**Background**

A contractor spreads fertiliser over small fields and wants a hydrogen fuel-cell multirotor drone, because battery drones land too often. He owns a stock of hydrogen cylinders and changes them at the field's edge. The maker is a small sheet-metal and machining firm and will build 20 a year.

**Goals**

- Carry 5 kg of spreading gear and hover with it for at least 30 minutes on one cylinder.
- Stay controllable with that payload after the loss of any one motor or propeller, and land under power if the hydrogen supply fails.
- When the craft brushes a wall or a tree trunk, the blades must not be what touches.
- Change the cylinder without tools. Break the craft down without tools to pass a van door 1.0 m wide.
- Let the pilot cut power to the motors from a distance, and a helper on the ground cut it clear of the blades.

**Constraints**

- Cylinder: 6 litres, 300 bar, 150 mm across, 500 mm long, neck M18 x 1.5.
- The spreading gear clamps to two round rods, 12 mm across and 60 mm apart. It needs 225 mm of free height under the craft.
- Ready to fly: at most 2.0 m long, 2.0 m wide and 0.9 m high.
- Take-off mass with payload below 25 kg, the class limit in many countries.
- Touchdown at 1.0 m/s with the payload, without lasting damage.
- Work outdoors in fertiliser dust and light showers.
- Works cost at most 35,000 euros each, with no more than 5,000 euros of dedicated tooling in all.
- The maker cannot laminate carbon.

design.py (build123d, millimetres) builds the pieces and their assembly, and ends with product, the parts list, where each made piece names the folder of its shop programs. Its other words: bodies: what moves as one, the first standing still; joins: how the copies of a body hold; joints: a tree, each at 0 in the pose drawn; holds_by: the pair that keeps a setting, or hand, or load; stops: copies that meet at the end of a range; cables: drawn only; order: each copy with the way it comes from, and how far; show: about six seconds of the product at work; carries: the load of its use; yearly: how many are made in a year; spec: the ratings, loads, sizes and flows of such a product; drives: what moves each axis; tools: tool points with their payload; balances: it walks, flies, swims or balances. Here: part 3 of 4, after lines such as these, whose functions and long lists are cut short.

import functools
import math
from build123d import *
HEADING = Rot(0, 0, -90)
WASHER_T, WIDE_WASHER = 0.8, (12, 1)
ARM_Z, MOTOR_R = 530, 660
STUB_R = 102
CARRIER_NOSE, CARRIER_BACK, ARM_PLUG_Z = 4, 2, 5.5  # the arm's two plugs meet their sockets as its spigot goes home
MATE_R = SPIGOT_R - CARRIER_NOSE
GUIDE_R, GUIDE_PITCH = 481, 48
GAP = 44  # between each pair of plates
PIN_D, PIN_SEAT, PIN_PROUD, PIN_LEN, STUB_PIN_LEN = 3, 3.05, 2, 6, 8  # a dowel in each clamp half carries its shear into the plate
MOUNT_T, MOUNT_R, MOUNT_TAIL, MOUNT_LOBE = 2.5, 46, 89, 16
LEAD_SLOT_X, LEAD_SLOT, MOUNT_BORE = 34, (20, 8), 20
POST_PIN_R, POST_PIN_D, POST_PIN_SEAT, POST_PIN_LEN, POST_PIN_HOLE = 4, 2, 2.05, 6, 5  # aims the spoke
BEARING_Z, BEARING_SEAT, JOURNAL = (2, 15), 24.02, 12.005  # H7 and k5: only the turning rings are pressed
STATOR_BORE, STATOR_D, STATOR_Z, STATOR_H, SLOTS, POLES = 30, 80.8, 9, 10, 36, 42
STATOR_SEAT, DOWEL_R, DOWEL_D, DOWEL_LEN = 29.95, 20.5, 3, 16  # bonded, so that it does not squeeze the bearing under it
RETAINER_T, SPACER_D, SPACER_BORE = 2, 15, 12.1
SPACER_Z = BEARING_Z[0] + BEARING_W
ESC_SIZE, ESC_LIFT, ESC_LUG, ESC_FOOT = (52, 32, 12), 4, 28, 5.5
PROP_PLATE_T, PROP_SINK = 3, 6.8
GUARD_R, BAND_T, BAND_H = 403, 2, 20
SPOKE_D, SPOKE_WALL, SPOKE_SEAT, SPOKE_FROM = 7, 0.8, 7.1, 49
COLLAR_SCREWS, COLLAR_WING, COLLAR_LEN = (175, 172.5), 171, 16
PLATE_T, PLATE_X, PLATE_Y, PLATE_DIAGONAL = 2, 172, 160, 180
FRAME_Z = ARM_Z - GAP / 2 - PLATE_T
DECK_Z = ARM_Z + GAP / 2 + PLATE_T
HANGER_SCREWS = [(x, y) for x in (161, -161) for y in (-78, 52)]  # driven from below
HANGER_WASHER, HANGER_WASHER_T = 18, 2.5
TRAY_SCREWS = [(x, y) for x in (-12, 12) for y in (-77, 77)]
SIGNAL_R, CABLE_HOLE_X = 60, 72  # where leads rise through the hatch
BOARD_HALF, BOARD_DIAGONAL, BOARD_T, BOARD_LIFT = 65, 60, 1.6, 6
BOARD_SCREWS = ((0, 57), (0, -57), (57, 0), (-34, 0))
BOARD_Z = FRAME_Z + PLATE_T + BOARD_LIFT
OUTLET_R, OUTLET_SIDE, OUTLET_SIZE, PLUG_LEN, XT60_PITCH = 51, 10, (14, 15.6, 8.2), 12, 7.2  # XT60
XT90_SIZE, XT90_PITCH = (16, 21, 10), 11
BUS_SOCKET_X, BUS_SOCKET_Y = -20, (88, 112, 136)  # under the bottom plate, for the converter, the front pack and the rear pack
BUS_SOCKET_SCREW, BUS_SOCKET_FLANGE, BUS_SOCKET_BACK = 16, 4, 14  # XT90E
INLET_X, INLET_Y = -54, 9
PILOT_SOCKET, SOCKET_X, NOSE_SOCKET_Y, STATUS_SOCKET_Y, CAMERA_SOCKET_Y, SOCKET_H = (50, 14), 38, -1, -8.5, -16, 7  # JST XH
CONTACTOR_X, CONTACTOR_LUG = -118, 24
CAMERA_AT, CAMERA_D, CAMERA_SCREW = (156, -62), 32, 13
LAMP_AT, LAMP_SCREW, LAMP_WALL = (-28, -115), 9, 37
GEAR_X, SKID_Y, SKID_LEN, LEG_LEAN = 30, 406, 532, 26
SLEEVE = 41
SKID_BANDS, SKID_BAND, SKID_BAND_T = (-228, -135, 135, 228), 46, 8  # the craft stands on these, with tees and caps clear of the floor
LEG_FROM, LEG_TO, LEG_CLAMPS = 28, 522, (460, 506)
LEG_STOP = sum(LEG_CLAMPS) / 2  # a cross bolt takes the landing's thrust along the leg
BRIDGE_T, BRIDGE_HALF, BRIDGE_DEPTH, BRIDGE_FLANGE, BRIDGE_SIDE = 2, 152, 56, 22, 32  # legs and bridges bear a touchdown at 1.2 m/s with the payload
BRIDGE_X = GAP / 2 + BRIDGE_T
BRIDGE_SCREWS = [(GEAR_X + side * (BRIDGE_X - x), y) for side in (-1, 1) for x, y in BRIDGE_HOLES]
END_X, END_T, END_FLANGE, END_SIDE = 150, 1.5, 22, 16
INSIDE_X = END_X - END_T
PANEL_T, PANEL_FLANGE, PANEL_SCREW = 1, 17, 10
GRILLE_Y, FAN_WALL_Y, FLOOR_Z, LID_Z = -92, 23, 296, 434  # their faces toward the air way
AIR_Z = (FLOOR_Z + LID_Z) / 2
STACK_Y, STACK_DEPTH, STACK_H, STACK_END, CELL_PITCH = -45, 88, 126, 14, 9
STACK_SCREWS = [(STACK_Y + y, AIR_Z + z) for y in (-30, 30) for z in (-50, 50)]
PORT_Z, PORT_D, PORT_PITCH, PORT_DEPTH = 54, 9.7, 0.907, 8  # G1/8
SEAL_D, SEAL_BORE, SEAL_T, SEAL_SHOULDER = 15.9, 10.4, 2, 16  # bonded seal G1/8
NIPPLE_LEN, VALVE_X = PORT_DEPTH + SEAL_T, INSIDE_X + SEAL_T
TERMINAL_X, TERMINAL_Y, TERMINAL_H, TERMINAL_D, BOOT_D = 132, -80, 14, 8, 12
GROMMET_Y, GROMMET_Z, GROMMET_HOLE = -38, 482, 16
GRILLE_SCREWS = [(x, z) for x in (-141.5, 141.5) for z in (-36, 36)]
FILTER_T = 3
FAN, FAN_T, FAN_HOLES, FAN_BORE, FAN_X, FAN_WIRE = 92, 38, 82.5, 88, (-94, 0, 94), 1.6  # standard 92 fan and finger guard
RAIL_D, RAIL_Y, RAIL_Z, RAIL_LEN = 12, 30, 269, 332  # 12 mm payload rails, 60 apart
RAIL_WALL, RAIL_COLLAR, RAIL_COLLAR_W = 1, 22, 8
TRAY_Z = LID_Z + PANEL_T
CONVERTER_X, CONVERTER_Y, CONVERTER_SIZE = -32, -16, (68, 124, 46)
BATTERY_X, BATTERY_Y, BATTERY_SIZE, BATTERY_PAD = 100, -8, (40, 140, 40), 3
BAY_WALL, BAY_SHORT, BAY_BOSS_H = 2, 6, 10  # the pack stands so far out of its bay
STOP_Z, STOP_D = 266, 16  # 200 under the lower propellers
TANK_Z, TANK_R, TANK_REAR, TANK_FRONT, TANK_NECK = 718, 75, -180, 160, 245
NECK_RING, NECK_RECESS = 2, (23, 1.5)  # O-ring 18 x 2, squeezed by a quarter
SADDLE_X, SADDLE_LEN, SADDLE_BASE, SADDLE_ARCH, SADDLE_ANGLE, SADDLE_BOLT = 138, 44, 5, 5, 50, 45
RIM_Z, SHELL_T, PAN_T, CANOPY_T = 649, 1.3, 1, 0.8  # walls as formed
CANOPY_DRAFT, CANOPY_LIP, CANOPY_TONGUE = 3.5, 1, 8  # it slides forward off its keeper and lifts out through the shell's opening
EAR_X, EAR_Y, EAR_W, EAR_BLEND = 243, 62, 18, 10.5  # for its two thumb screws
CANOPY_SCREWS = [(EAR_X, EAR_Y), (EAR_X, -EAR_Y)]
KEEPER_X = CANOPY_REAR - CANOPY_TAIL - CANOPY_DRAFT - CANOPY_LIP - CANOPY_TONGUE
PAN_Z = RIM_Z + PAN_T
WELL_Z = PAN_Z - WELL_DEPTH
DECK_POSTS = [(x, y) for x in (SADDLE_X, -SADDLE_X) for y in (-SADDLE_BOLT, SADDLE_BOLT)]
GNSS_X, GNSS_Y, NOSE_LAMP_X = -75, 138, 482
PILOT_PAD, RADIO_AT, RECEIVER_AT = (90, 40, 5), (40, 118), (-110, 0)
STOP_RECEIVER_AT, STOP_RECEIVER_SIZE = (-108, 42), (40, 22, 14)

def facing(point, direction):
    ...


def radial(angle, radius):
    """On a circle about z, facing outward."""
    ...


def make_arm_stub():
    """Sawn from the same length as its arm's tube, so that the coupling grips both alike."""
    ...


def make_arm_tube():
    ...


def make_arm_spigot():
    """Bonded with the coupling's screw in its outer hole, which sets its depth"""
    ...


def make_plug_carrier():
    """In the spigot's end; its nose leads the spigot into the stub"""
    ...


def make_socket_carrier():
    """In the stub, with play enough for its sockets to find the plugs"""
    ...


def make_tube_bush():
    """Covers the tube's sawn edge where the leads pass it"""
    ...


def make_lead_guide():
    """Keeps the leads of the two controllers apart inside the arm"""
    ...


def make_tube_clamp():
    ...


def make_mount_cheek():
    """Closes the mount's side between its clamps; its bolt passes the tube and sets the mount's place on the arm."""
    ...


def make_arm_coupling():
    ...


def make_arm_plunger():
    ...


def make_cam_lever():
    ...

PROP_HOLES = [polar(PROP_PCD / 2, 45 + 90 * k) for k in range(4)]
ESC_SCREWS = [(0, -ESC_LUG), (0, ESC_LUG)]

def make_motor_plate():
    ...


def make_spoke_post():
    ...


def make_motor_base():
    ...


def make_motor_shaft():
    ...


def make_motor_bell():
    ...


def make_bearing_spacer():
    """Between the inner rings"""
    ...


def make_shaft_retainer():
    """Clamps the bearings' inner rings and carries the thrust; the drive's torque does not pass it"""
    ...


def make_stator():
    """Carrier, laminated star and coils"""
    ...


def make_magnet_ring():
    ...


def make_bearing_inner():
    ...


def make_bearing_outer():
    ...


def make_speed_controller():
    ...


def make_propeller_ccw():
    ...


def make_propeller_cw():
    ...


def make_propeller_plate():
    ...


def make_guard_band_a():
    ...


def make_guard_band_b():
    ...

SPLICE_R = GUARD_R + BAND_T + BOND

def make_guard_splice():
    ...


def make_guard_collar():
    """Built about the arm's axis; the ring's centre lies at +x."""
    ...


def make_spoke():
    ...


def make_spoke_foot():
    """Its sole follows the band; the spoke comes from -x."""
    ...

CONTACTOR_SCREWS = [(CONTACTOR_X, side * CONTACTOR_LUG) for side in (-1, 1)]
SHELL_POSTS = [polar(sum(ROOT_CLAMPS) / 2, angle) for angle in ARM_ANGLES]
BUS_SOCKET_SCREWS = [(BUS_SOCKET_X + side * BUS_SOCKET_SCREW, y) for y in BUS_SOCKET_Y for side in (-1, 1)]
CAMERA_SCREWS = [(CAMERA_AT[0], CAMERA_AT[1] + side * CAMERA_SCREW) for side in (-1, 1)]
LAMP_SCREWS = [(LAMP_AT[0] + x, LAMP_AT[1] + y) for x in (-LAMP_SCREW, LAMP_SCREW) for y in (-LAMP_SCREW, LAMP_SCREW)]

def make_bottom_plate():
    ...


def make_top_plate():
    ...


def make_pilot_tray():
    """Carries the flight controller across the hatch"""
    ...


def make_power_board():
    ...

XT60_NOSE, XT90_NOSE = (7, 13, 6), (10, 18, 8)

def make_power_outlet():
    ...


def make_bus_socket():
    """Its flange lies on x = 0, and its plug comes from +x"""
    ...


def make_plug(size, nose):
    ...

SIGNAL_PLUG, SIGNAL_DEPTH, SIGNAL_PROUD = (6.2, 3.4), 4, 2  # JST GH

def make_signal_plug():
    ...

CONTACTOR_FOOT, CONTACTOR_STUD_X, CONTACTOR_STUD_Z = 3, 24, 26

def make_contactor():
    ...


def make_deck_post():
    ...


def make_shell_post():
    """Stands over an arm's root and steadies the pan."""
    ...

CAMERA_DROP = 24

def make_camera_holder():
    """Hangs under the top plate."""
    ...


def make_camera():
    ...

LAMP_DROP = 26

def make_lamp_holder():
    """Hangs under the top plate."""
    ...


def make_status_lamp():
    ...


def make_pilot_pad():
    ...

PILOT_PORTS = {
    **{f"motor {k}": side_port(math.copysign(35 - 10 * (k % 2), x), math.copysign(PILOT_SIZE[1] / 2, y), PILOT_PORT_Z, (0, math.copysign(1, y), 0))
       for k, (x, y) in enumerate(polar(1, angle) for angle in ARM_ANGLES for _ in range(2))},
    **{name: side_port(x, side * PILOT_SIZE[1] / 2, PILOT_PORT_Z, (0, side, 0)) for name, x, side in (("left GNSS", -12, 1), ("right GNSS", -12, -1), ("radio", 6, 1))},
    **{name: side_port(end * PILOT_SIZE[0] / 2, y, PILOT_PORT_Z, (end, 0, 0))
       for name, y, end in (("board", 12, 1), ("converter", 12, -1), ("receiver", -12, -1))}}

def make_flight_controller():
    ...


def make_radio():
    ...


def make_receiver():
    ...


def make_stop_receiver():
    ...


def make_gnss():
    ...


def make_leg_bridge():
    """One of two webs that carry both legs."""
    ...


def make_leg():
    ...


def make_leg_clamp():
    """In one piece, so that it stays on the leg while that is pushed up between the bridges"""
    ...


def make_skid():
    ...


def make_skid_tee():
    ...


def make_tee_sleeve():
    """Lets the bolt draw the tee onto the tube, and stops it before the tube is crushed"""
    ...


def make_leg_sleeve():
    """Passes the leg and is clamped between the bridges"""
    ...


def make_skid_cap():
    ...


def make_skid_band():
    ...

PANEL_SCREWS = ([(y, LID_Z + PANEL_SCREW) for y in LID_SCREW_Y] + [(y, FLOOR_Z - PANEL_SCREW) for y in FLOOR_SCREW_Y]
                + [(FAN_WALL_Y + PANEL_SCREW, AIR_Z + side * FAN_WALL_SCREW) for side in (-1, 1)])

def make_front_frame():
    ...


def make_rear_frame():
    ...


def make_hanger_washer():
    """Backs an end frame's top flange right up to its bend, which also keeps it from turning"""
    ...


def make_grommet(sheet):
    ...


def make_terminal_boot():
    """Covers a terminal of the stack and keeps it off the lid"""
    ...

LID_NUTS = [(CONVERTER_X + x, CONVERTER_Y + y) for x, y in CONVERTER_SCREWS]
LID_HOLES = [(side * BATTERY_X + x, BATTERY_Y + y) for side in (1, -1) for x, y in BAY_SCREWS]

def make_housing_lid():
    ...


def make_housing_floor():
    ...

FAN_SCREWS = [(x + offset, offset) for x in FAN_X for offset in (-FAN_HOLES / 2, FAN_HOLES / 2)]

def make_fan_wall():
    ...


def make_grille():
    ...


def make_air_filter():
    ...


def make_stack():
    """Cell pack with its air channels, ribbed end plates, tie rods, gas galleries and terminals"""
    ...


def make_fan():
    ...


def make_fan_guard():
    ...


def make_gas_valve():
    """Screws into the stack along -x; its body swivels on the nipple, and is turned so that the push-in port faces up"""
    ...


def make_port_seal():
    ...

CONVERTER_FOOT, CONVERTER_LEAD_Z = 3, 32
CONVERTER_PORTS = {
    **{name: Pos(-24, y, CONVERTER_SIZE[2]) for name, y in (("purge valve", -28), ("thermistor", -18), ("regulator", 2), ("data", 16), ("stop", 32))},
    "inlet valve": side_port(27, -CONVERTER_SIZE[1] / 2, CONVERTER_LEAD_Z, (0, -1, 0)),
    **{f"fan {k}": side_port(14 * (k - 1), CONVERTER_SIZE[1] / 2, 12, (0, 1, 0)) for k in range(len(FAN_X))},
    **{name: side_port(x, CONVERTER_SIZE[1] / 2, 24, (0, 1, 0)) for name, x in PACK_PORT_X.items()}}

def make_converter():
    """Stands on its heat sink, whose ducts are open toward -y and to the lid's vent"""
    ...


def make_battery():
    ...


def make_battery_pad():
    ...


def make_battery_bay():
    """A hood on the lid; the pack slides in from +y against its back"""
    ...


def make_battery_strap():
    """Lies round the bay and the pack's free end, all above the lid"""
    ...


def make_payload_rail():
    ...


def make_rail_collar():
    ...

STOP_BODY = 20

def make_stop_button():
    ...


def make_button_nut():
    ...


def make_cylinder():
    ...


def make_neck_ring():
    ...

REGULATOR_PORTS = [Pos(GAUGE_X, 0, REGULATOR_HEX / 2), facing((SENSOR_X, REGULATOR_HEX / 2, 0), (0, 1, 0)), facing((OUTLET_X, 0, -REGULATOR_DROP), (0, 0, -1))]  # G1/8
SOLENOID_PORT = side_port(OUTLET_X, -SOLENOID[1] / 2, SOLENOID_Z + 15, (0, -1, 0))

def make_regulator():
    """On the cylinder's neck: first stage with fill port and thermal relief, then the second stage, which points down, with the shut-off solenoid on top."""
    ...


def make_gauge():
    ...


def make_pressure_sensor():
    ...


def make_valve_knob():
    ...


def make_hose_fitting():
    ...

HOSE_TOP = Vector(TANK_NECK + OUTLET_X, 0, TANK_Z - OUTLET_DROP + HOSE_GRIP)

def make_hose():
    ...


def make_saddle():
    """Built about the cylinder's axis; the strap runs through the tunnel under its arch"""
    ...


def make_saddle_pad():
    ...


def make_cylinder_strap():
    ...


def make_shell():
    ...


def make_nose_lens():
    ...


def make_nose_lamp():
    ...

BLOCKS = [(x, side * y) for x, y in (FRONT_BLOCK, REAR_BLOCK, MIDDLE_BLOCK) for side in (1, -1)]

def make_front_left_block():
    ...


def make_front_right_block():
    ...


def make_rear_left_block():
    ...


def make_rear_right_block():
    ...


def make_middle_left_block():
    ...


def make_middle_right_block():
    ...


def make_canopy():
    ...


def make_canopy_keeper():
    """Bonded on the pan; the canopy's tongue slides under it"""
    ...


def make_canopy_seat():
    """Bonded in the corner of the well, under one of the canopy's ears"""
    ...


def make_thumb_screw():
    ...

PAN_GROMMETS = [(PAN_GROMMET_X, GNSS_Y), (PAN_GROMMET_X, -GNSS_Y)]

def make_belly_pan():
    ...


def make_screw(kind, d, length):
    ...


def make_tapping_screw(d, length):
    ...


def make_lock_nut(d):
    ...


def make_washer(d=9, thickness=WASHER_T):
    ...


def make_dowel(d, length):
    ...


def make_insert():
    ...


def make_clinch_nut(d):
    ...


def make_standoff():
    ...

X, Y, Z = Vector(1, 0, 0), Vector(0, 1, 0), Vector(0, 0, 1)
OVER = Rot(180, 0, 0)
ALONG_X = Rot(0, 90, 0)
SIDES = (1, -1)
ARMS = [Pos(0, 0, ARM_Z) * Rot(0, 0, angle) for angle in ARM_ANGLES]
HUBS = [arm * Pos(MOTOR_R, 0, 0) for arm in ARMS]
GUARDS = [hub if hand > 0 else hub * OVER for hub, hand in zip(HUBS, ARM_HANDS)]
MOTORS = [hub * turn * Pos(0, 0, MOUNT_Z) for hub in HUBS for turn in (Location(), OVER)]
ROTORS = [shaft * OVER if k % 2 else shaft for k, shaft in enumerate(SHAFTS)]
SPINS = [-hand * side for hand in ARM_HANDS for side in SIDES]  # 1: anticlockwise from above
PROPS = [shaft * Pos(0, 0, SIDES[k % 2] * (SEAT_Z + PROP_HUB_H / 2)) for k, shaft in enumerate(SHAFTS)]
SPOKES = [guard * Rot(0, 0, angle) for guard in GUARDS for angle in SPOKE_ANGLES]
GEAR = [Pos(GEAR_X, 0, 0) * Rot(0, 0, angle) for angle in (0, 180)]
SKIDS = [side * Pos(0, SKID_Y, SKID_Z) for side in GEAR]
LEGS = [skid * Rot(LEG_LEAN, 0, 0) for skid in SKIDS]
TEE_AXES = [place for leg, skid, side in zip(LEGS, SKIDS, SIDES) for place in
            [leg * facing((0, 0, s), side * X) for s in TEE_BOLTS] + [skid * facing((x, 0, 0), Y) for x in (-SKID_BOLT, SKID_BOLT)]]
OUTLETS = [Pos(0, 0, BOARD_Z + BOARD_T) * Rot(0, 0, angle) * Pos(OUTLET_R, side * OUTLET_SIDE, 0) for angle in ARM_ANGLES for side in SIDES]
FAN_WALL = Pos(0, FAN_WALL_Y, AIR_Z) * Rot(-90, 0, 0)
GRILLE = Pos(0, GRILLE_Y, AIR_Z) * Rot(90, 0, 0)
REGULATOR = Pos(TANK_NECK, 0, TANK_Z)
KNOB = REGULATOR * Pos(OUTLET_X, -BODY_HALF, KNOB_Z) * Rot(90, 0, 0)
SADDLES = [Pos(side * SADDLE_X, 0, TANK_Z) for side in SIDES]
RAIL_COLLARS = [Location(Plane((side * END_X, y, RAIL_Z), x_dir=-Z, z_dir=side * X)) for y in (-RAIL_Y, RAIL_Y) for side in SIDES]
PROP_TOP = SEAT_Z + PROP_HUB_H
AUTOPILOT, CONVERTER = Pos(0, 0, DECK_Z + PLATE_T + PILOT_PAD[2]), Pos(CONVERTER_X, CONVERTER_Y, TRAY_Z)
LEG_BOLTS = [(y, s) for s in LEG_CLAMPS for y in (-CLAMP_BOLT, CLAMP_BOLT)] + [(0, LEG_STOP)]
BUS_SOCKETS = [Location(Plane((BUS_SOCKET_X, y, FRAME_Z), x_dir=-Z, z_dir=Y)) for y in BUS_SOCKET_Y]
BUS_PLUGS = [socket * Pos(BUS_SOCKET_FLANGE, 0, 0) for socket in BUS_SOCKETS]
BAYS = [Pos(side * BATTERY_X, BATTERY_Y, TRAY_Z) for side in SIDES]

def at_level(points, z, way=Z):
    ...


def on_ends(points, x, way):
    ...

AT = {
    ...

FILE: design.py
    "Bearing inner": [rotor * Pos(0, 0, z) for rotor in ROTORS for z in BEARING_Z],
    "Bearing spacer": [rotor * Pos(0, 0, SPACER_Z) for rotor in ROTORS],
    "Motor shaft": ROTORS,
    "Motor bell": ROTORS,
    "Magnet ring": ROTORS,
    "Shaft retainer": [rotor * Pos(0, 0, BEARING_Z[0]) * OVER for rotor in ROTORS],
    "Retainer screw": [rotor * facing((0, 0, BEARING_Z[0] - RETAINER_T), -Z) for rotor in ROTORS],
    "Speed controller": [motor * Pos(0, 0, -MOUNT_T) * OVER for motor in MOTORS],
    "Controller screw": [motor * screw for motor in MOTORS for screw in at_level(ESC_SCREWS, -MOUNT_T - ESC_FOOT, -Z)],
    "Propeller CCW": [prop for prop, spin in zip(PROPS, SPINS) if spin > 0],
    "Propeller CW": [prop for prop, spin in zip(PROPS, SPINS) if spin < 0],
    "Propeller plate": [rotor * Pos(0, 0, PROP_TOP) for rotor in ROTORS],
    "Propeller screw": [rotor * screw for rotor in ROTORS for screw in at_level(PROP_HOLES, PROP_TOP + PROP_PLATE_T)],
    "Spoke": [spoke * Pos(SPOKE_FROM, 0, 0) * ALONG_X for spoke in SPOKES],
    "Spoke foot": [spoke * Pos(GUARD_R, 0, 0) for spoke in SPOKES],
    "Foot screw": [spoke * radial(0, GUARD_R + BAND_T if k % 3 else SPLICE_R + BAND_T) for k, spoke in enumerate(SPOKES)],
    "Guard band A": GUARDS,
    "Guard band B": GUARDS,
    "Guard splice": GUARDS,
    "Guard collar": [hub * Pos(-GUARD_R, 0, 0) for hub in HUBS],
    "Collar screw": [hub * radial(side * angle, GUARD_R + BAND_T) for hub in HUBS for side in SIDES for angle in COLLAR_SCREWS],
    "Leg bridge": [side * Pos(-BRIDGE_X, 0, FRAME_Z) for side in GEAR],
    "Bridge nut": at_level(BRIDGE_SCREWS, FRAME_Z - BRIDGE_T, -Z),
    "Bridge screw": at_level(BRIDGE_SCREWS, FRAME_Z + PLATE_T),
    "Leg": [leg * Pos(0, 0, LEG_FROM) for leg in LEGS],
    "Leg clamp": [leg * Pos(0, 0, s) * Rot(0, 0, 90) for leg in LEGS for s in LEG_CLAMPS],
    "Leg sleeve": [leg * facing((0, 0, LEG_STOP), X) for leg in LEGS],
    "Leg bolt": [leg * facing((side * BRIDGE_X, y, s), side * X) for leg, side in zip(LEGS, SIDES) for y, s in LEG_BOLTS],
    "Leg nut": [leg * facing((-side * BRIDGE_X, y, s), -side * X) for leg, side in zip(LEGS, SIDES) for y, s in LEG_BOLTS],
    "Skid tee": SKIDS,
    "Skid": [skid * ALONG_X for skid in SKIDS],
    "Tee sleeve": TEE_AXES,
    "Tee washer": [axis * turn * Pos(0, 0, SLEEVE / 2) for axis in TEE_AXES for turn in (Location(), OVER)],
    "Tee bolt": [axis * Pos(0, 0, SLEEVE / 2 + WASHER_T) for axis in TEE_AXES],
    "Tee nut": [axis * OVER * Pos(0, 0, SLEEVE / 2 + WASHER_T) for axis in TEE_AXES],
    "Skid band": [skid * facing((x - math.copysign(SKID_BAND_T / 2, x), 0, 0), X * x) for skid in SKIDS for x in SKID_BANDS],
    "Skid cap": [skid * facing((side * SKID_LEN / 2, 0, 0), side * X) for skid in SKIDS for side in SIDES],
    "Board standoff": at_level(BOARD_SCREWS, FRAME_Z),
    "Power board": [Pos(0, 0, BOARD_Z)],
    "Board screw": at_level(BOARD_SCREWS, BOARD_Z + BOARD_T),
    "Power outlet": OUTLETS,
    "Power plug": [outlet * Pos(OUTLET_SIZE[0], 0, OUTLET_SIZE[2] / 2) for outlet in OUTLETS],
    "Contactor": [Pos(CONTACTOR_X, 0, FRAME_Z + PLATE_T)],
    "Contactor screw": at_level(CONTACTOR_SCREWS, FRAME_Z + PLATE_T + CONTACTOR_FOOT),
    "Bus socket": BUS_SOCKETS,
    "Socket screw": at_level(BUS_SOCKET_SCREWS, FRAME_Z + PLATE_T),
    "Camera holder": [Pos(*CAMERA_AT, DECK_Z - PLATE_T)],
    "Camera": [facing((CAMERA_AT[0] + 8, CAMERA_AT[1], DECK_Z - PLATE_T - CAMERA_DROP), X)],
    "Lamp holder": [Pos(*LAMP_AT, DECK_Z - PLATE_T)],
    "Status lamp": [Pos(LAMP_AT[0], LAMP_AT[1] - LAMP_WALL, DECK_Z - PLATE_T - LAMP_DROP) * Rot(90, 0, 0)],
    "Holder screw": at_level(CAMERA_SCREWS + LAMP_SCREWS, DECK_Z),
    "Tray nut": at_level(TRAY_SCREWS, DECK_Z - PLATE_T, -Z),
    "Pilot tray": [Pos(0, 0, DECK_Z)],
    "Tray screw": at_level(TRAY_SCREWS, DECK_Z + PLATE_T),
    "Pilot pad": [Pos(0, 0, DECK_Z + PLATE_T)],
    "Flight controller": [AUTOPILOT],
    "Pilot plug": [AUTOPILOT * port for port in PILOT_PORTS.values()],
    "Radio": [Pos(*RADIO_AT, DECK_Z)],
    "Receiver": [Pos(*RECEIVER_AT, DECK_Z)],
    "Stop receiver": [Pos(*STOP_RECEIVER_AT, DECK_Z)],
    "Shell post": at_level(SHELL_POSTS, DECK_Z),
    "Shell post screw": at_level(SHELL_POSTS, DECK_Z - PLATE_T, -Z) + at_level(SHELL_POSTS, PAN_Z),
    "Deck post": at_level(DECK_POSTS, DECK_Z),
    "Deck screw": at_level(DECK_POSTS, DECK_Z - PLATE_T, -Z),
    "Stack": [Pos(0, STACK_Y, AIR_Z)],
    "Front frame": [Pos(END_X, 0, FRAME_Z)],
    "Rear frame": [Pos(-END_X, 0, FRAME_Z)],
    "Grommet": on_ends([(GROMMET_Y, GROMMET_Z)], END_X - END_T / 2, X),
    "Terminal boot": [Pos(side * TERMINAL_X, TERMINAL_Y, TRAY_Z) for side in SIDES],
    "Hanger washer": at_level(HANGER_SCREWS, FRAME_Z - END_T, -Z),
    "Hanger screw": at_level(HANGER_SCREWS, FRAME_Z - END_T - HANGER_WASHER_T, -Z),
    "Stack screw": on_ends(STACK_SCREWS, END_X, X),
    "Housing lid": [Pos(0, 0, LID_Z)],
    "Housing floor": [Pos(0, 0, FLOOR_Z) * OVER],
    "Fan wall": [FAN_WALL],
    "Panel nut": [nut for k in (0, 2, 4) for nut in on_ends(PANEL_SCREWS[k:k + 2], INSIDE_X - PANEL_T, -X)],
    "Panel screw": on_ends(PANEL_SCREWS, END_X, X),
    "Fan": [FAN_WALL * Pos(x, 0, PANEL_T) for x in FAN_X],
    "Fan guard": [FAN_WALL * Pos(x, 0, PANEL_T + FAN_T) for x in FAN_X],
    "Fan nut": [FAN_WALL * nut for nut in at_level(FAN_SCREWS, 0, -Z)],
    "Fan screw": [FAN_WALL * screw for screw in at_level(FAN_SCREWS, PANEL_T + FAN_T + FAN_WIRE)],
    "Air filter": [GRILLE * Pos(0, 0, -FILTER_T)],
    "Grille": [GRILLE],
    "Grille screw": [GRILLE * screw for screw in at_level(GRILLE_SCREWS, PANEL_T)],
    "Gas valve": [Pos(side * VALVE_X, STACK_Y, AIR_Z + side * PORT_Z) * Rot(0, 90 - 90 * side, 0) for side in SIDES],
    "Converter": [CONVERTER],
    "Converter plug": [CONVERTER * port for port in CONVERTER_PORTS.values()],
    "Converter nut": at_level(LID_NUTS, LID_Z, -Z),
    "Converter screw": at_level(LID_NUTS, TRAY_Z + CONVERTER_FOOT),
    "Feed plug": BUS_PLUGS[:1],
    "Battery bay": BAYS,
    "Bay screw": at_level(LID_HOLES, LID_Z, -Z),
    "Battery pad": BAYS,
    "Battery": [bay * Pos(0, 0, BATTERY_PAD) for bay in BAYS],
    "Battery strap": [bay * Pos(0, 0, BAY_BOSS_H + 2) for bay in BAYS],
    "Battery plug": BUS_PLUGS[1:],
    "Stop button": [facing((-END_X, 0, STOP_Z), -X)],
    "Button nut": [facing((-INSIDE_X, 0, STOP_Z), X)],
    "Payload rail": [Pos(0, y, RAIL_Z) * ALONG_X for y in (-RAIL_Y, RAIL_Y)],
    "Rail collar": RAIL_COLLARS,

    "Collar set screw": [collar * facing((RAIL_D / 2 + 5, 0, RAIL_COLLAR_W / 2), X) for collar in RAIL_COLLARS],
    "Belly pan": [Pos(0, 0, PAN_Z)],
    "Pan grommet": at_level(PAN_GROMMETS, PAN_Z - PAN_T / 2),
    "Saddle": SADDLES,
    "Saddle washer": at_level(DECK_POSTS, WELL_Z + SADDLE_BASE),
    "Saddle screw": at_level(DECK_POSTS, WELL_Z + SADDLE_BASE + WIDE_WASHER[1]),
    "Saddle pad": SADDLES,
    "Cylinder": [Pos(0, 0, TANK_Z)],
    "Cylinder strap": SADDLES,
    "Regulator": [REGULATOR],
    "Neck ring": [REGULATOR * facing((-NECK_RECESS[1] / 2, 0, 0), X)],
    "Port seal": [REGULATOR * port for port in REGULATOR_PORTS] + [facing((side * INSIDE_X, STACK_Y, AIR_Z + side * PORT_Z), side * X) for side in SIDES],
    **{name: [REGULATOR * port * Pos(0, 0, SEAL_T)] for name, port in zip(("Gauge", "Pressure sensor", "Hose fitting"), REGULATOR_PORTS)},
    "Regulator plug": [REGULATOR * SOLENOID_PORT],
    "Valve knob": [KNOB],
    "Hose": [Pos(HOSE_TOP)],
    "GNSS": [Pos(GNSS_X, side * GNSS_Y, PAN_Z) for side in SIDES],
    "Nose lamp": [Pos(NOSE_LAMP_X, 0, PAN_Z)],
    "Nose lens": [Pos(0, 0, RIM_Z)],
    "Canopy": [Pos(0, 0, PAN_Z)],
    "Canopy screw": at_level(CANOPY_SCREWS, PAN_Z + CANOPY_T),
    "Canopy seat": [Pos(EAR_X, side * EAR_Y, PAN_Z) * Rot(0, 0, 90 - 90 * side) for side in SIDES],
    "Canopy insert": at_level(CANOPY_SCREWS, PAN_Z),
    "Canopy keeper": [Pos(KEEPER_X, 0, PAN_Z)],
    "Shell": [Pos(0, 0, RIM_Z)],
    **{f"{name} block": [Pos(x, y, RIM_Z)] for name, (x, y) in zip(("Front left", "Front right", "Rear left", "Rear right", "Middle left", "Middle right"), BLOCKS)},
    "Shell screw": at_level(BLOCKS, RIM_Z, -Z),
}


def placed(name, piece):
    return [HEADING * place * piece for place in AT[name]]


if __name__ == "__main__":
    clamp, signal_plug = make_tube_clamp(), make_signal_plug()
    clinch_m3, clinch_m4, nut_m4 = make_clinch_nut(3), make_clinch_nut(4), make_lock_nut(4)
    m3x6, m3x8, m4x8, m4x10 = make_screw("button", 3, 6), make_screw("button", 3, 8), make_screw("button", 4, 8), make_screw("button", 4, 10)
    m4x50, m4x55, tapping = make_screw("cap", 4, 50), make_screw("cap", 4, 55), make_tapping_screw(2.9, 9.5)
    xt60_socket, xt60_plug, xt90_plug = make_power_outlet(), make_plug((PLUG_LEN, *OUTLET_SIZE[1:]), XT60_NOSE), make_plug(XT90_SIZE, XT90_NOSE)
    assembly = Compound(children=[
        *placed("Bottom plate", make_bottom_plate()),  # Bottom plate
        *placed("Top plate", make_top_plate()),  # Top plate
        *placed("Plate nut", clinch_m4),  # Plate nut
        *placed("Root clamp", clamp),  # Root clamp
        *placed("Stub pin", make_dowel(PIN_D, STUB_PIN_LEN)),  # Stub pin
        *placed("Clamp pin", make_dowel(PIN_D, PIN_LEN)),  # Clamp pin
        *placed("Root bolt", m4x50),  # Root bolt
        *placed("Arm stub", make_arm_stub()),  # Arm stub
        *placed("Arm tube", make_arm_tube()),  # Arm tube
        *placed("Arm spigot", make_arm_spigot()),  # Arm spigot
        *placed("Plug carrier", make_plug_carrier()),  # Plug carrier
        *placed("Arm plug", xt60_plug),  # Arm plug
        *placed("Socket carrier", make_socket_carrier()),  # Socket carrier
        *placed("Arm socket", xt60_socket),  # Arm socket
        *placed("Carrier screw", make_tapping_screw(2.9, 6.5)),  # Carrier screw
        *placed("Tube bush", make_tube_bush()),  # Tube bush
        *placed("Arm coupling", make_arm_coupling()),  # Arm coupling
        *placed("Coupling screw", m4x10),  # Coupling screw
        *placed("Arm plunger", make_arm_plunger()),  # Arm plunger
        *placed("Cam lever", make_cam_lever()),  # Cam lever
        *placed("Lever nut", make_lock_nut(5)),  # Lever nut
        *placed("Lead guide", make_lead_guide()),  # Lead guide
        *placed("Guide screw", tapping),  # Guide screw
        *placed("Mount clamp", clamp),  # Mount clamp
        *placed("Mount cheek", make_mount_cheek()),  # Mount cheek
        *placed("Cheek bolt", make_screw("cap", 3, 60)),  # Cheek bolt
        *placed("Cheek nut", make_lock_nut(3)),  # Cheek nut
        *placed("Mount bolt", m4x55),  # Mount bolt
        *placed("Mount nut", nut_m4),  # Mount nut
        *placed("Motor plate", make_motor_plate()),  # Motor plate
        *placed("Spoke post", make_spoke_post()),  # Spoke post
        *placed("Post pin", make_dowel(POST_PIN_D, POST_PIN_LEN)),  # Post pin
        *placed("Post screw", m4x10),  # Post screw
        *placed("Motor base", make_motor_base()),  # Motor base
        *placed("Motor screw", m4x8),  # Motor screw
        *placed("Stator", make_stator()),  # Stator
        *placed("Stator dowel", make_dowel(DOWEL_D, DOWEL_LEN)),  # Stator dowel
        *placed("Bearing outer", make_bearing_outer()),  # Bearing outer
        *placed("Bearing inner", make_bearing_inner()),  # Bearing inner
        *placed("Bearing spacer", make_bearing_spacer()),  # Bearing spacer
        *placed("Motor shaft", make_motor_shaft()),  # Motor shaft
        *placed("Motor bell", make_motor_bell()),  # Motor bell
        *placed("Magnet ring", make_magnet_ring()),  # Magnet ring
        *placed("Shaft retainer", make_shaft_retainer()),  # Shaft retainer
        *placed("Retainer screw", make_screw("button", 5, 10)),  # Retainer screw
        *placed("Speed controller", make_speed_controller()),  # Speed controller
        *placed("Controller screw", make_screw("button", 2.5, 8)),  # Controller screw
        *placed("Propeller CCW", make_propeller_ccw()),  # Propeller CCW
        *placed("Propeller CW", make_propeller_cw()),  # Propeller CW
        *placed("Propeller plate", make_propeller_plate()),  # Propeller plate
        *placed("Propeller screw", make_screw("sunk", 3, 22)),  # Propeller screw
        *placed("Spoke", make_spoke()),  # Spoke
        *placed("Spoke foot", make_spoke_foot()),  # Spoke foot
        *placed("Foot screw", make_tapping_screw(2.9, 13)),  # Foot screw
        *placed("Guard band A", make_guard_band_a()),  # Guard band A
        *placed("Guard band B", make_guard_band_b()),  # Guard band B
        *placed("Guard splice", make_guard_splice()),  # Guard splice
        *placed("Guard collar", make_guard_collar()),  # Guard collar
        *placed("Collar screw", tapping),  # Collar screw
        *placed("Leg bridge", make_leg_bridge()),  # Leg bridge
        *placed("Bridge nut", clinch_m4),  # Bridge nut
        *placed("Bridge screw", m4x8),  # Bridge screw
        *placed("Leg", make_leg()),  # Leg
        *placed("Leg clamp", make_leg_clamp()),  # Leg clamp
        *placed("Leg sleeve", make_leg_sleeve()),  # Leg sleeve
        *placed("Leg bolt", m4x55),  # Leg bolt
        *placed("Leg nut", nut_m4),  # Leg nut
        *placed("Skid tee", make_skid_tee()),  # Skid tee
        *placed("Skid", make_skid()),  # Skid
        *placed("Tee sleeve", make_tee_sleeve()),  # Tee sleeve
        *placed("Tee washer", make_washer()),  # Tee washer
        *placed("Tee bolt", m4x50),  # Tee bolt
        *placed("Tee nut", nut_m4),  # Tee nut
        *placed("Skid band", make_skid_band()),  # Skid band
        *placed("Skid cap", make_skid_cap()),  # Skid cap
        *placed("Board standoff", make_standoff()),  # Board standoff
        *placed("Power board", make_power_board()),  # Power board
        *placed("Board screw", m3x6),  # Board screw
        *placed("Power outlet", xt60_socket),  # Power outlet
        *placed("Power plug", xt60_plug),  # Power plug
        *placed("Contactor", make_contactor()),  # Contactor
        *placed("Contactor screw", m4x8),  # Contactor screw
        *placed("Bus socket", make_bus_socket()),  # Bus socket
        *placed("Socket screw", m3x6),  # Socket screw
        *placed("Camera holder", make_camera_holder()),  # Camera holder
        *placed("Camera", make_camera()),  # Camera
        *placed("Lamp holder", make_lamp_holder()),  # Lamp holder
        *placed("Status lamp", make_status_lamp()),  # Status lamp
        *placed("Holder screw", tapping),  # Holder screw
        *placed("Tray nut", clinch_m3),  # Tray nut
        *placed("Pilot tray", make_pilot_tray()),  # Pilot tray
        *placed("Tray screw", m3x6),  # Tray screw
        *placed("Pilot pad", make_pilot_pad()),  # Pilot pad
        *placed("Flight controller", make_flight_controller()),  # Flight controller
        *placed("Pilot plug", signal_plug),  # Pilot plug
        *placed("Radio", make_radio()),  # Radio
        *placed("Receiver", make_receiver()),  # Receiver
        *placed("Stop receiver", make_stop_receiver()),  # Stop receiver
        *placed("Shell post", make_shell_post()),  # Shell post
        *placed("Shell post screw", tapping),  # Shell post screw
        *placed("Deck post", make_deck_post()),  # Deck post
        *placed("Deck screw", m4x10),  # Deck screw
        *placed("Stack", make_stack()),  # Stack
        *placed("Front frame", make_front_frame()),  # Front frame
        *placed("Rear frame", make_rear_frame()),  # Rear frame
        *placed("Grommet", make_grommet(END_T)),  # Grommet
        *placed("Terminal boot", make_terminal_boot()),  # Terminal boot
        *placed("Hanger washer", make_hanger_washer()),  # Hanger washer
        *placed("Hanger screw", m4x10),  # Hanger screw
        *placed("Stack screw", m4x10),  # Stack screw
        *placed("Housing lid", make_housing_lid()),  # Housing lid
        *placed("Housing floor", make_housing_floor()),  # Housing floor
        *placed("Fan wall", make_fan_wall()),  # Fan wall
        *placed("Panel nut", clinch_m3),  # Panel nut
        *placed("Panel screw", m3x6),  # Panel screw
        *placed("Fan", make_fan()),  # Fan
        *placed("Fan guard", make_fan_guard()),  # Fan guard
        *placed("Fan nut", clinch_m4),  # Fan nut
        *placed("Fan screw", make_screw("cap", 4, 45)),  # Fan screw
        *placed("Air filter", make_air_filter()),  # Air filter
        *placed("Grille", make_grille()),  # Grille
        *placed("Grille screw", m3x8),  # Grille screw
        *placed("Gas valve", make_gas_valve()),  # Gas valve
        *placed("Converter", make_converter()),  # Converter
        *placed("Converter plug", signal_plug),  # Converter plug
        *placed("Converter nut", clinch_m3),  # Converter nut
        *placed("Converter screw", m3x6),  # Converter screw
        *placed("Feed plug", xt90_plug),  # Feed plug
        *placed("Battery bay", make_battery_bay()),  # Battery bay
        *placed("Bay screw", tapping),  # Bay screw
        *placed("Battery pad", make_battery_pad()),  # Battery pad
        *placed("Battery", make_battery()),  # Battery
        *placed("Battery strap", make_battery_strap()),  # Battery strap
        *placed("Battery plug", xt90_plug),  # Battery plug
        *placed("Stop button", make_stop_button()),  # Stop button
        *placed("Button nut", make_button_nut()),  # Button nut
        *placed("Payload rail", make_payload_rail()),  # Payload rail
        *placed("Rail collar", make_rail_collar()),  # Rail collar
        *placed("Collar set screw", make_screw("set", 4, 5)),  # Collar set screw
        *placed("Belly pan", make_belly_pan()),  # Belly pan
        *placed("Pan grommet", make_grommet(PAN_T)),  # Pan grommet
        *placed("Saddle", make_saddle()),  # Saddle
        *placed("Saddle washer", make_washer(*WIDE_WASHER)),  # Saddle washer
        *placed("Saddle screw", make_screw("cap", 4, 10)),  # Saddle screw
        *placed("Saddle pad", make_saddle_pad()),  # Saddle pad
        *placed("Cylinder", make_cylinder()),  # Cylinder
        *placed("Cylinder strap", make_cylinder_strap()),  # Cylinder strap
        *placed("Regulator", make_regulator()),  # Regulator
        *placed("Neck ring", make_neck_ring()),  # Neck ring
        *placed("Port seal", make_port_seal()),  # Port seal
        *placed("Regulator plug", signal_plug),  # Regulator plug
        *placed("Gauge", make_gauge()),  # Gauge
        *placed("Pressure sensor", make_pressure_sensor()),  # Pressure sensor
        *placed("Valve knob", make_valve_knob()),  # Valve knob
        *placed("Hose fitting", make_hose_fitting()),  # Hose fitting
        *placed("Hose", make_hose()),  # Hose
        *placed("GNSS", make_gnss()),  # GNSS
        *placed("Nose lamp", make_nose_lamp()),  # Nose lamp
        *placed("Nose lens", make_nose_lens()),  # Nose lens
        *placed("Canopy", make_canopy()),  # Canopy
        *placed("Canopy screw", make_thumb_screw()),  # Canopy screw
        *placed("Canopy seat", make_canopy_seat()),  # Canopy seat
        *placed("Canopy insert", make_insert()),  # Canopy insert
        *placed("Canopy keeper", make_canopy_keeper()),  # Canopy keeper
        *placed("Shell", make_shell()),  # Shell
        *placed("Front left block", make_front_left_block()),  # Front left block
        *placed("Front right block", make_front_right_block()),  # Front right block
        *placed("Rear left block", make_rear_left_block()),  # Rear left block
        *placed("Rear right block", make_rear_right_block()),  # Rear right block
        *placed("Middle left block", make_middle_left_block()),  # Middle left block
        *placed("Middle right block", make_middle_right_block()),  # Middle right block
        *placed("Shell screw", tapping),  # Shell screw
    ])


# ---------------------------------------------------------------- names, joins and order of assembly
def every(name):
    return [f"{name}-{k + 1}" for k in range(len(AT[name]))]


def share(name, k, parts):
    """The copies that belong to the k-th of so many arms, motors, legs or panels."""
    count = len(AT[name]) // parts
    return every(name)[k * count:(k + 1) * count]


def turned(place, way):
    return (place * Pos(way)).position - place.position


def point(at, place=Location()):
    return [round(v, 3) + 0 for v in (HEADING * place * Pos(at)).position]


def put(copies, way, travel=40):
    return {"put": [copies] if isinstance(copies, str) else copies, "from": [round(v, 5) + 0 for v in turned(HEADING, way)], "travel": travel}


def drive_in(copies, travel=25):
    """Screws, nuts and the like come along their own axes; those that lie alike share a step."""
    steps = {}
    for copy in copies:
        name, _, number = copy.rpartition("-")
        steps.setdefault(tuple(round(v, 5) + 0 for v in turned(AT[name][int(number) - 1], Z)), []).append(copy)
    return [put(alike, way, travel) for way, alike in steps.items()]


def group(name, first, *steps):
    return {"group": name, "steps": [{"put": [first] if isinstance(first, str) else first}, *steps]}


def joined(ones, others, how):
    """Each of the many to its share of the few."""
    return [[one, others[k * len(others) // len(ones)], how] for k, one in enumerate(ones)]


ROTOR_NAMES = [f"{arm} {level} rotor" for arm in ("front left", "rear left", "rear right", "front right") for level in ("upper", "lower")]
PROP_NAMES = [f"Propeller {'CCW' if spin > 0 else 'CW'}-{SPINS[:k + 1].count(spin)}" for k, spin in enumerate(SPINS)]
BLOCK_NAMES = [f"{name}-1" for name in AT if name.endswith(" block")]
PINS = dict(zip(every("Root clamp")[::2] + every("Root clamp")[1::2] + every("Mount clamp") + every("Spoke post"), every("Stub pin") + every("Clamp pin") + every("Post pin")))


def pinned(copies, way, travel=40):
    """Clamp halves and spoke posts go in with their dowels."""
    return [put(f"@pinned {copy}", way, travel) for copy in copies]


def motor_steps(k):
    n, up = k + 1, turned(MOTORS[k], Z)
    outers, inners = share("Bearing outer", k, 8), share("Bearing inner", k, 8)
    return [
        group(f"rotor {n}", f"Motor bell-{n}", put(f"Motor shaft-{n}", up), put(f"Magnet ring-{n}", -up)),
        group(f"motor {n}", f"Motor base-{n}", put(f"Stator dowel-{n}", up), put([outers[0], inners[0]], -up), put(f"Bearing spacer-{n}", up), put([outers[1], inners[1]], up),
              put(f"Stator-{n}", up), put(f"@rotor {n}", up), put(f"Shaft retainer-{n}", -up), put(f"Retainer screw-{n}", -up)),
        group(f"drive {n}", f"Motor plate-{n}", put(f"@motor {n}", up), *drive_in(share("Motor screw", k, 8)), put(f"Speed controller-{n}", -up),
              *drive_in(share("Controller screw", k, 8)))]


def arm_steps(k):
    n, out, clamps = k + 1, turned(ARMS[k], X), share("Mount clamp", k, 4)
    return [*motor_steps(2 * k), *motor_steps(2 * k + 1),
            group(f"sockets {n}", f"Socket carrier-{n}", put(share("Arm socket", k, 4), out)), group(f"plugs {n}", f"Plug carrier-{n}", put(share("Arm plug", k, 4), -out)),
            group(f"arm {n}", f"Arm tube-{n}", put(f"Lead guide-{n}", out, 200), *drive_in(share("Guide screw", k, 4)), put(f"Arm spigot-{n}", -out, 80), put(f"@plugs {n}", -out),
                  put(f"Arm coupling-{n}", -out, 120), *drive_in([f"Coupling screw-{n}"]), put(f"Tube bush-{2 * n}", out),
                  *pinned(clamps[2:], -Z), put(f"@drive {2 * n}", -Z, 60), *pinned(clamps[:2], Z), *pinned(share("Spoke post", k, 4), Z, 60), put(f"@drive {2 * n - 1}", Z, 60),
                  *drive_in(share("Mount cheek", k, 4)), *drive_in([f"Cheek bolt-{n}"], 70), *drive_in([f"Cheek nut-{n}"]),
                  *drive_in(share("Post screw", k, 4)), *drive_in(share("Mount bolt", k, 4), 70), *drive_in(share("Mount nut", k, 4))),
            put(f"@sockets {n}", out, 90), *drive_in([f"Carrier screw-{n}"]), put(f"Guard collar-{n}", out, 80), put(f"@arm {n}", out, 100), *drive_in([f"Arm plunger-{n}"]),
            put(f"Cam lever-{n}", Z, 50), put(f"Lever nut-{n}", -Z)]


def guard_steps(k):
    n, side = k + 1, turned(GUARDS[k], Y)
    spokes = [put(f"{piece}-{j + 1}", turned(SPOKES[j], X)) for j in range(3 * k, 3 * n) for piece in ("Spoke", "Spoke foot")]
    return [*spokes, put(f"Guard band A-{n}", side, 30), put(f"Guard band B-{n}", -side, 30), put(f"Guard splice-{n}", turned(GUARDS[k], X)),
            *drive_in(share("Foot screw", k, 4) + share("Collar screw", k, 4))]


def leg_steps(k):
    n, ahead, up = k + 1, turned(SKIDS[k], X), turned(LEGS[k], Z)
    bands, clamps = share("Skid band", k, 2), share("Leg clamp", k, 2)
    return [group(f"leg {n}", f"Skid tee-{n}", put(f"Skid-{n}", ahead, 320), put(f"Leg-{n}", up, 70), *drive_in(share("Tee sleeve", k, 2), 60), *drive_in(share("Tee washer", k, 2)),
                  *drive_in(share("Tee bolt", k, 2), 60), *drive_in(share("Tee nut", k, 2)), *drive_in(bands[1:3], 150), *drive_in(bands[::3], 60), *drive_in(share("Skid cap", k, 2)),
                  put(clamps, up, 80), *drive_in([f"Leg sleeve-{n}"], 60)),
            put(f"@leg {n}", -up, 100), *drive_in(share("Leg bolt", k, 2), 70), *drive_in(share("Leg nut", k, 2))]


ORDER = [
    {"put": ["Bottom plate-1"]}, *drive_in(every("Plate nut")), put(every("Board standoff"), -Z),
    *[group(f"bridge {k + 1}", f"Leg bridge-{k + 1}", *drive_in(share("Bridge nut", k, 2))) for k in range(2)],
    put("@bridge 1", -Z), put("@bridge 2", -Z), *drive_in(every("Bridge screw")),
    put("Contactor-1", Z), put(every("Bus socket"), -Z), *drive_in(every("Contactor screw") + every("Socket screw")),
    *[group(f"pinned {copy}", copy, *drive_in([pin], 10)) for copy, pin in PINS.items()],
    *pinned(share("Root clamp", 0, 2), Z), put(every("Arm stub"), Z), *drive_in(every("Tube bush")[::2], 12), *pinned(share("Root clamp", 1, 2), Z),
    group("deck", "Top plate-1", *drive_in(every("Tray nut")), put(every("Deck post") + every("Shell post"), Z), *drive_in(every("Deck screw") + share("Shell post screw", 0, 2)),
          put(["Camera holder-1", "Lamp holder-1"], -Z), *drive_in(every("Holder screw")), put("Camera-1", X), put("Status lamp-1", -Y)),
    put("@deck", Z, 60), *drive_in(every("Root bolt"), 60),
    group("board", "Power board-1", put(every("Power outlet"), Z)), put("@board", Z, 60), *drive_in(every("Board screw"), 60),
    *[{"put": [plug], "path": [point(turned(place, move)) for move in (10 * X, 16 * Z, -40 * X, 60 * Z)]} for plug, place in zip(every("Power plug"), OUTLETS)],
    *leg_steps(0), *leg_steps(1),
    group("lid", "Housing lid-1", *drive_in(share("Panel nut", 0, 3) + every("Converter nut"), 10), put(every("Battery pad"), Z), put(every("Battery bay"), Z, 60),
          *drive_in(every("Bay screw"))),
    group("floor", "Housing floor-1", *drive_in(share("Panel nut", 1, 3), 10)),
    group("fans", "Fan wall-1", *drive_in(share("Panel nut", 2, 3) + every("Fan nut"), 10)),
    group("front frame", "Front frame-1", *drive_in(["Grommet-1"], 10)),
    group("rear frame", "Rear frame-1", *drive_in(["Grommet-2"], 10)),
    group("power module", "Stack-1", put("@lid", Z), put("@front frame", X), put("@rear frame", -X), *drive_in(every("Stack screw")), put("@fans", -Z, 150), put("@floor", -Z),
          *drive_in(every("Panel screw") + every("Terminal boot")), put(every("Fan"), Y), put(every("Fan guard"), Y), *drive_in(every("Fan screw"), 50),
          put("Air filter-1", -Y), put("Grille-1", -Y), *drive_in(every("Grille screw") + every("Port seal")[3:]), put("Gas valve-1", X), put("Gas valve-2", -X),
          put("Converter-1", Z, 80), *drive_in(every("Converter screw")), *drive_in(every("Converter plug")[:-len(BAYS)], 10),
          put("Stop button-1", -X), put("Button nut-1", X), put(every("Payload rail"), X, RAIL_LEN + 10), *drive_in(every("Rail collar")), *drive_in(every("Collar set screw"))),
    put("@power module", -Z, 150),
    *[{"put": share("Hanger washer", k, 2), "path": [point(-10 * Z), point(160 * side * X)]} for k, side in enumerate(SIDES)],
    *drive_in(every("Hanger screw")), put("Feed plug-1", -Z),
    *[step for k in range(4) for step in arm_steps(k)],
    *[step for k in range(4) for step in guard_steps(k)],
    put("Pilot tray-1", Z), *drive_in(every("Tray screw")), put(["Pilot pad-1", "Radio-1", "Receiver-1", "Stop receiver-1"], Z), put("Flight controller-1", Z), *drive_in(every("Pilot plug"), 10),
    *[group(f"seat {k + 1}", seat, put(insert, Z, 10)) for k, (seat, insert) in enumerate(zip(every("Canopy seat"), every("Canopy insert")))],
    group("pan", "Belly pan-1", *drive_in(every("Pan grommet"), 10), put("@seat 1", Z), put("@seat 2", Z), put("Canopy keeper-1", Z)),
    put("@pan", Z), put(every("Saddle"), Z), *drive_in(every("Saddle washer"), 60), *drive_in(every("Saddle screw") + share("Shell post screw", 1, 2), 60), put(every("Saddle pad"), Z),
    put(every("GNSS") + ["Nose lamp-1"], Z), put("Nose lens-1", Z),
    group("shell", "Shell-1", put(BLOCK_NAMES, -Z)), put("@shell", Z, 160), *drive_in(every("Shell screw"), 60),
    # The cylinder and the canopy go in through the shell's opening, as they do at each change of cylinder
    group("store", "Cylinder-1", put("Neck ring-1", X), put(["Regulator-1", "Valve knob-1"], X), *drive_in(every("Port seal")[:3]), *drive_in(["Gauge-1", "Pressure sensor-1", "Hose fitting-1"])),
    put("@store", Z, 160), {"put": every("Cylinder strap"), "in_place": "wound"}, {"put": ["Hose-1"], "in_place": "threaded"}, *drive_in(["Regulator plug-1"], 10),
    {"put": ["Canopy-1"], "path": [point(CANOPY_TONGUE * X), point(180 * Z)]}, *drive_in(every("Canopy screw"), 15),
    *[put(copy, turned(ROTORS[k], Z), 20) for k in range(8) for copy in (PROP_NAMES[k], f"Propeller plate-{k + 1}")], *drive_in(every("Propeller screw"), 30),
    put(every("Battery"), Y, 150), {"put": every("Battery strap"), "in_place": "wound"}, *drive_in(every("Converter plug")[-len(BAYS):], 10), put(every("Battery plug"), -Z),
]

JOINS = [
    *joined(every("Plate nut") + every("Board standoff"), ["Bottom plate-1"], "press"),
    *joined(every("Tray nut"), ["Top plate-1"], "press"),
    *joined(every("Bridge nut"), every("Leg bridge"), "press"),
    *joined(every("Panel nut"), ["Housing lid-1", "Housing floor-1", "Fan wall-1"], "press"),
    *joined(every("Converter nut"), ["Housing lid-1"], "press"),
    *joined(every("Fan nut"), ["Fan wall-1"], "press"),
    *[[pin, copy, "press"] for copy, pin in PINS.items()],
    *joined(every("Canopy insert"), every("Canopy seat"), "press"),
    *joined(every("Root clamp"), 2 * every("Arm stub"), "clamp"),
    *joined(every("Root clamp"), 2 * every("Arm stub"), "glue"),
    *joined(every("Mount clamp"), every("Arm tube"), "clamp"),
    *joined(every("Leg clamp"), every("Leg"), "clamp"),
    *joined(2 * every("Arm coupling"), every("Arm stub") + every("Arm tube"), "clamp"),
    *joined(every("Arm spigot"), every("Arm tube"), "glue"),
    *joined(every("Plug carrier"), every("Arm spigot"), "glue"),
    *joined(every("Arm plug") + every("Arm socket"), every("Plug carrier") + every("Socket carrier"), "glue"),
    *joined(every("Tube bush")[::2] + every("Tube bush")[1::2], every("Arm stub") + every("Arm tube"), "glue"),
    *joined(every("Bearing outer"), every("Motor base"), "glue"),
    *joined(every("Bearing inner"), every("Motor shaft"), "press"),
    *joined(every("Stator dowel"), every("Motor base"), "press"),
    *joined(every("Stator"), every("Motor base"), "glue"),
    *joined(every("Motor shaft"), every("Motor bell"), "press"),
    *joined(every("Magnet ring"), every("Motor bell"), "press"),
    *joined(2 * every("Spoke"), every("Spoke post") + every("Spoke foot"), "glue"),
    *joined(2 * every("Guard splice"), every("Guard band A") + every("Guard band B"), "glue"),
    *joined(every("Skid cap"), every("Skid"), "glue"),
    *joined(every("Skid band"), every("Skid"), "glue"),
    *joined(every("Power outlet"), ["Power board-1"], "solder"),
    *joined(every("Terminal boot"), ["Stack-1"], "press"),
    *joined(every("Grommet"), ["Front frame-1", "Rear frame-1"], "press"),
    *joined(every("Pan grommet"), ["Belly pan-1"], "press"),
    *joined(every("Canopy seat") + ["Canopy keeper-1"], ["Belly pan-1"], "glue"),
    *joined(every("Saddle pad"), every("Saddle"), "glue"),
    *joined(BLOCK_NAMES, ["Shell-1"], "glue"),
    ["Nose lens-1", "Belly pan-1", "glue"], ["Camera-1", "Camera holder-1", "glue"],
    *joined(every("Power plug"), every("Power outlet"), "press"),
    *joined(every("Arm plug"), every("Arm socket"), "press"),
    *joined(["Feed plug-1", *every("Battery plug")], every("Bus socket"), "press"),
    *joined(every("Converter plug"), ["Converter-1"], "press"),
    *joined(every("Pilot plug"), ["Flight controller-1"], "press"),
    ["Regulator plug-1", "Regulator-1", "press"], ["Hose-1", "Hose fitting-1", "press"], ["Hose-1", "Gas valve-1", "press"],
    *joined(every("Battery strap"), every("Battery"), "tie"),
    *joined(every("Battery strap"), every("Battery bay"), "tie"),
    *joined(every("Cylinder strap"), ["Cylinder-1"], "tie"),
    *joined(every("Cylinder strap"), every("Saddle"), "tie"),
    *joined(every("Battery pad"), ["Housing lid-1"], "glue"),
    *joined(["Radio-1", "Receiver-1", "Stop receiver-1"], ["Top plate-1"], "glue"),
    *joined(every("GNSS") + ["Nose lamp-1"], ["Belly pan-1"], "glue"),
    ["Pilot pad-1", "Pilot tray-1", "glue"], ["Flight controller-1", "Pilot pad-1", "glue"], ["Status lamp-1", "Lamp holder-1", "glue"],
]


# ---------------------------------------------------------------- leads
def lead(d, colour, *stops, place=Location()):
    """stops: a point and the lead's heading there, in turn."""
    through = [["frame", point(at, place), [round(v, 3) + 0 for v in turned(HEADING * place, Vector(way).normalized())]] for at, way in zip(stops[::2], stops[1::2])]
    return {"d": d, "finish": f"{colour} rubber", "through": through}


def plugged(name, place=Location()):
    """The back of a signal plug and the way out of it, in the frame of the place."""
    port = place.inverse() * (AUTOPILOT * PILOT_PORTS[name] if name in PILOT_PORTS else CONVERTER * CONVERTER_PORTS[name])
    return (port * Pos(0, 0, SIGNAL_PROUD)).position, turned(port, Z)


def into(name):
    at, way = plugged(name)
    return at, -way


POLES_OF = ((1, "red"), (-1, "black"))  # on every XT60 and XT90, plus lies toward the plug's own +y


def drive_leads(k):
    """Supply and signal from the centre to the arm's socket, the same from its plug to the controller, both in the arm's frame, and the phases of one motor, in the motor's own."""
    arm, side = ARMS[k // 2], SIDES[k % 2]
    z, esc, mate_z, pitch = side * 11, MOTOR_R - ESC_SIZE[0] / 2, side * ARM_PLUG_Z, XT60_PITCH / 2
    plug_r, plug_z = OUTLET_R + OUTLET_SIZE[0] + PLUG_LEN, BOARD_Z + BOARD_T + OUTLET_SIZE[2] / 2 - ARM_Z
    socket_back, plug_back = MATE_R - OUTLET_SIZE[0], MATE_R + PLUG_LEN
    leads = [lead(2, "white", *plugged(f"motor {k}", arm), (SIGNAL_R, 3 * side, GAP / 2 + 2), -Z, (SIGNAL_R + 18, 3 * side, 7), X, (STUB_R + 2, 3 * side, 7), X, (socket_back, 0, mate_z), X, place=arm),
             lead(2, "white", (plug_back, 0, mate_z), X, (GUIDE_R, 0, z), X, (esc, 0, z), X, place=arm)]
    for pole, colour in POLES_OF:
        leads += [lead(3.5, colour, (plug_r, side * OUTLET_SIDE + pole * pitch, plug_z), X, (STUB_R + 2, side * 7.5 + pole * pitch, -6), X, (socket_back, pole * pitch, mate_z), X, place=arm),
                  lead(3.5, colour, (plug_back, pole * pitch, mate_z), X, (GUIDE_R, side * 5 * pole, z), X, (esc, side * 5 * pole, z), X, place=arm)]
    return leads + [lead(2.5, "black", (ESC_SIZE[0] / 2, y, -14), X, (LEAD_SLOT_X, y, -6), Z, (LEAD_SLOT_X, y, STATOR_Z - 2), Z, place=MOTORS[k]) for y in (-5, 0, 5)]


def bus_pole(k, pole, out):
    """Where a lead meets the k-th bus socket or its plug, so far under the bottom plate."""
    return (BUS_SOCKETS[k] * Pos(out, pole * XT90_PITCH / 2, 0)).position


BOARD_TOP, BUS_PLUG_BACK = BOARD_Z + BOARD_T + SOCKET_H, BUS_SOCKET_FLANGE + XT90_SIZE[0]
STUD_X, STUD_Z = CONTACTOR_X + CONTACTOR_STUD_X, FRAME_Z + PLATE_T + CONTACTOR_STUD_Z
LIVE_STUD, MINUS_TERMINAL = (STUD_X, INLET_Y, STUD_Z), (INLET_X, INLET_Y, BOARD_TOP)
OVER_PACK, UNDER_BRIDGE, TERMINAL_TOP, BOX_LEAD_Z = 491, 441, AIR_Z + STACK_H / 2 + TERMINAL_H, TRAY_Z + CONVERTER_LEAD_Z
BOX_RIGHT, BOX_LEFT = CONVERTER_Y - CONVERTER_SIZE[1] / 2, CONVERTER_Y + CONVERTER_SIZE[1] / 2
BATTERY_END, PACK_LEAD_Z = BATTERY_Y + BATTERY_SIZE[1] / 2, TRAY_Z + BATTERY_PAD + BATTERY_SIZE[2] - 7

BUS_LEADS = [
    lead(7, "red", (TERMINAL_X, TERMINAL_Y, TERMINAL_TOP), Z, (108, -106, 468), (-1, -0.5, 0), (54, -114, UNDER_BRIDGE), -X, (8, -114, UNDER_BRIDGE), -X, (CONVERTER_X + 12, BOX_RIGHT, BOX_LEAD_Z), Y),
    lead(7, "black", (-TERMINAL_X, TERMINAL_Y, TERMINAL_TOP), Z, (-108, -104, 468), (1, -0.4, 0), (-72, -108, BOX_LEAD_Z), X, (CONVERTER_X - 12, BOX_RIGHT, BOX_LEAD_Z), Y),
    *[lead(5.5, colour, (bus_pole(0, pole, 0).X, BOX_LEFT, BOX_LEAD_Z), Y, bus_pole(0, pole, BUS_PLUG_BACK), Z) for pole, colour in POLES_OF],
    *[lead(5.5, colour, (BATTERY_X + 5 * pole, BATTERY_END, PACK_LEAD_Z), Y, (54, 106 + 4 * pole, UNDER_BRIDGE), -X, (12, 108 + 4 * pole, UNDER_BRIDGE), -X, bus_pole(1, pole, BUS_PLUG_BACK), Z)
      for pole, colour in POLES_OF],
    *[lead(5.5, colour, (5 * pole - BATTERY_X, BATTERY_END, PACK_LEAD_Z), Y, (-56, 128 - 4 * pole, 458), (1, 0.4, 0), bus_pole(2, pole, BUS_PLUG_BACK), Z) for pole, colour in POLES_OF],
    *[lead(5.5, colour, bus_pole(k, pole, -BUS_SOCKET_BACK), Z, (bus_pole(k, pole, 0).X, y - 22, 538 + 5 * k), -Y, (x, 30, 538 + 5 * k), (-1, -1, 0), *end)
      for k, y in enumerate(BUS_SOCKET_Y) for (pole, colour), x, end in zip(POLES_OF, (-38, -26), ((LIVE_STUD, -X), (MINUS_TERMINAL, -Z)))],
    lead(9, "red", (STUD_X, -INLET_Y, STUD_Z), X, (INLET_X, -INLET_Y, BOARD_TOP), (1, 0, -0.6)),
]
STOP_FACE, STOP_Y = STOP_RECEIVER_AT[0] + STOP_RECEIVER_SIZE[0] / 2, STOP_RECEIVER_AT[1]
STOP_LEADS = [
    *[lead(2, colour, (STOP_FACE, STOP_Y + y, DECK_Z + 8), X, (x, 86 + x, DECK_Z - 2), -Z, *ending) for colour, y, x, ending in (
        ("red", -6, -74, (LIVE_STUD, -X)), ("black", 6, -58, (MINUS_TERMINAL, -Z)),
        ("yellow", -2, -70, ((-82, 0, FRAME_Z + 14), (-1, -0.5, -0.5), (CONTACTOR_X + 18, 0, FRAME_Z + 12), -X)),
        ("white", 2, -66, ((-72, 20, FRAME_Z + 2), -Z, *into("stop"))))],
    lead(2.5, "yellow", (STOP_BODY - END_X, 0, STOP_Z), X, (-120, 30, 284), Y, (-134, 72, 320), Z, (-140, 74, 450), Z, (-PLATE_X - 8, 72, FRAME_Z - 6), Z, (-PLATE_X - 8, 72, DECK_Z), Z, (-150, 70, DECK_Z + 12), X,
         (STOP_RECEIVER_AT[0], STOP_Y + STOP_RECEIVER_SIZE[1] / 2, DECK_Z + 8), -Y),
]
STACK_LEADS = [
    *[lead(2.5, "black", (x, FAN_WALL_Y + FAN_T, AIR_Z + FAN / 2 - 1), Y, ((x + CONVERTER_X) / 2, 76, LID_Z - 2), (CONVERTER_X - x, 0, 16), *into(f"fan {k}")) for k, x in enumerate(FAN_X)],
    *[lead(2.5, "black", (side * (VALVE_X + 42), STACK_Y, AIR_Z + side * PORT_Z + 11), Z, (side * 184, -42, 464), (-0.4 * side, 0, 1), (side * END_X, GROMMET_Y - 2, GROMMET_Z), -side * X, *ending)
      for side, ending in ((1, ((134, -60, GROMMET_Z), -Y, (112, -96, 478), (-1, -0.3, -0.3), (54, -102, UNDER_BRIDGE), -X, (12, -102, UNDER_BRIDGE), -X, *into("inlet valve"))),
                           (-1, ((-122, -43, OVER_PACK), X, (-72, -44, OVER_PACK + 3), X, *into("purge valve"))))],
    lead(2, "white", (8 - INSIDE_X, STACK_Y + 14, AIR_Z), -X, (-164, -28, 400), Z, (-168, -32, 464), Z, (-END_X, GROMMET_Y + 2, GROMMET_Z), X, (-122, -34, OVER_PACK), X,
         (-72, -34, OVER_PACK + 3), X, *into("thermistor")),
]
PACK_DATA_Z = TRAY_Z + BATTERY_PAD + 4
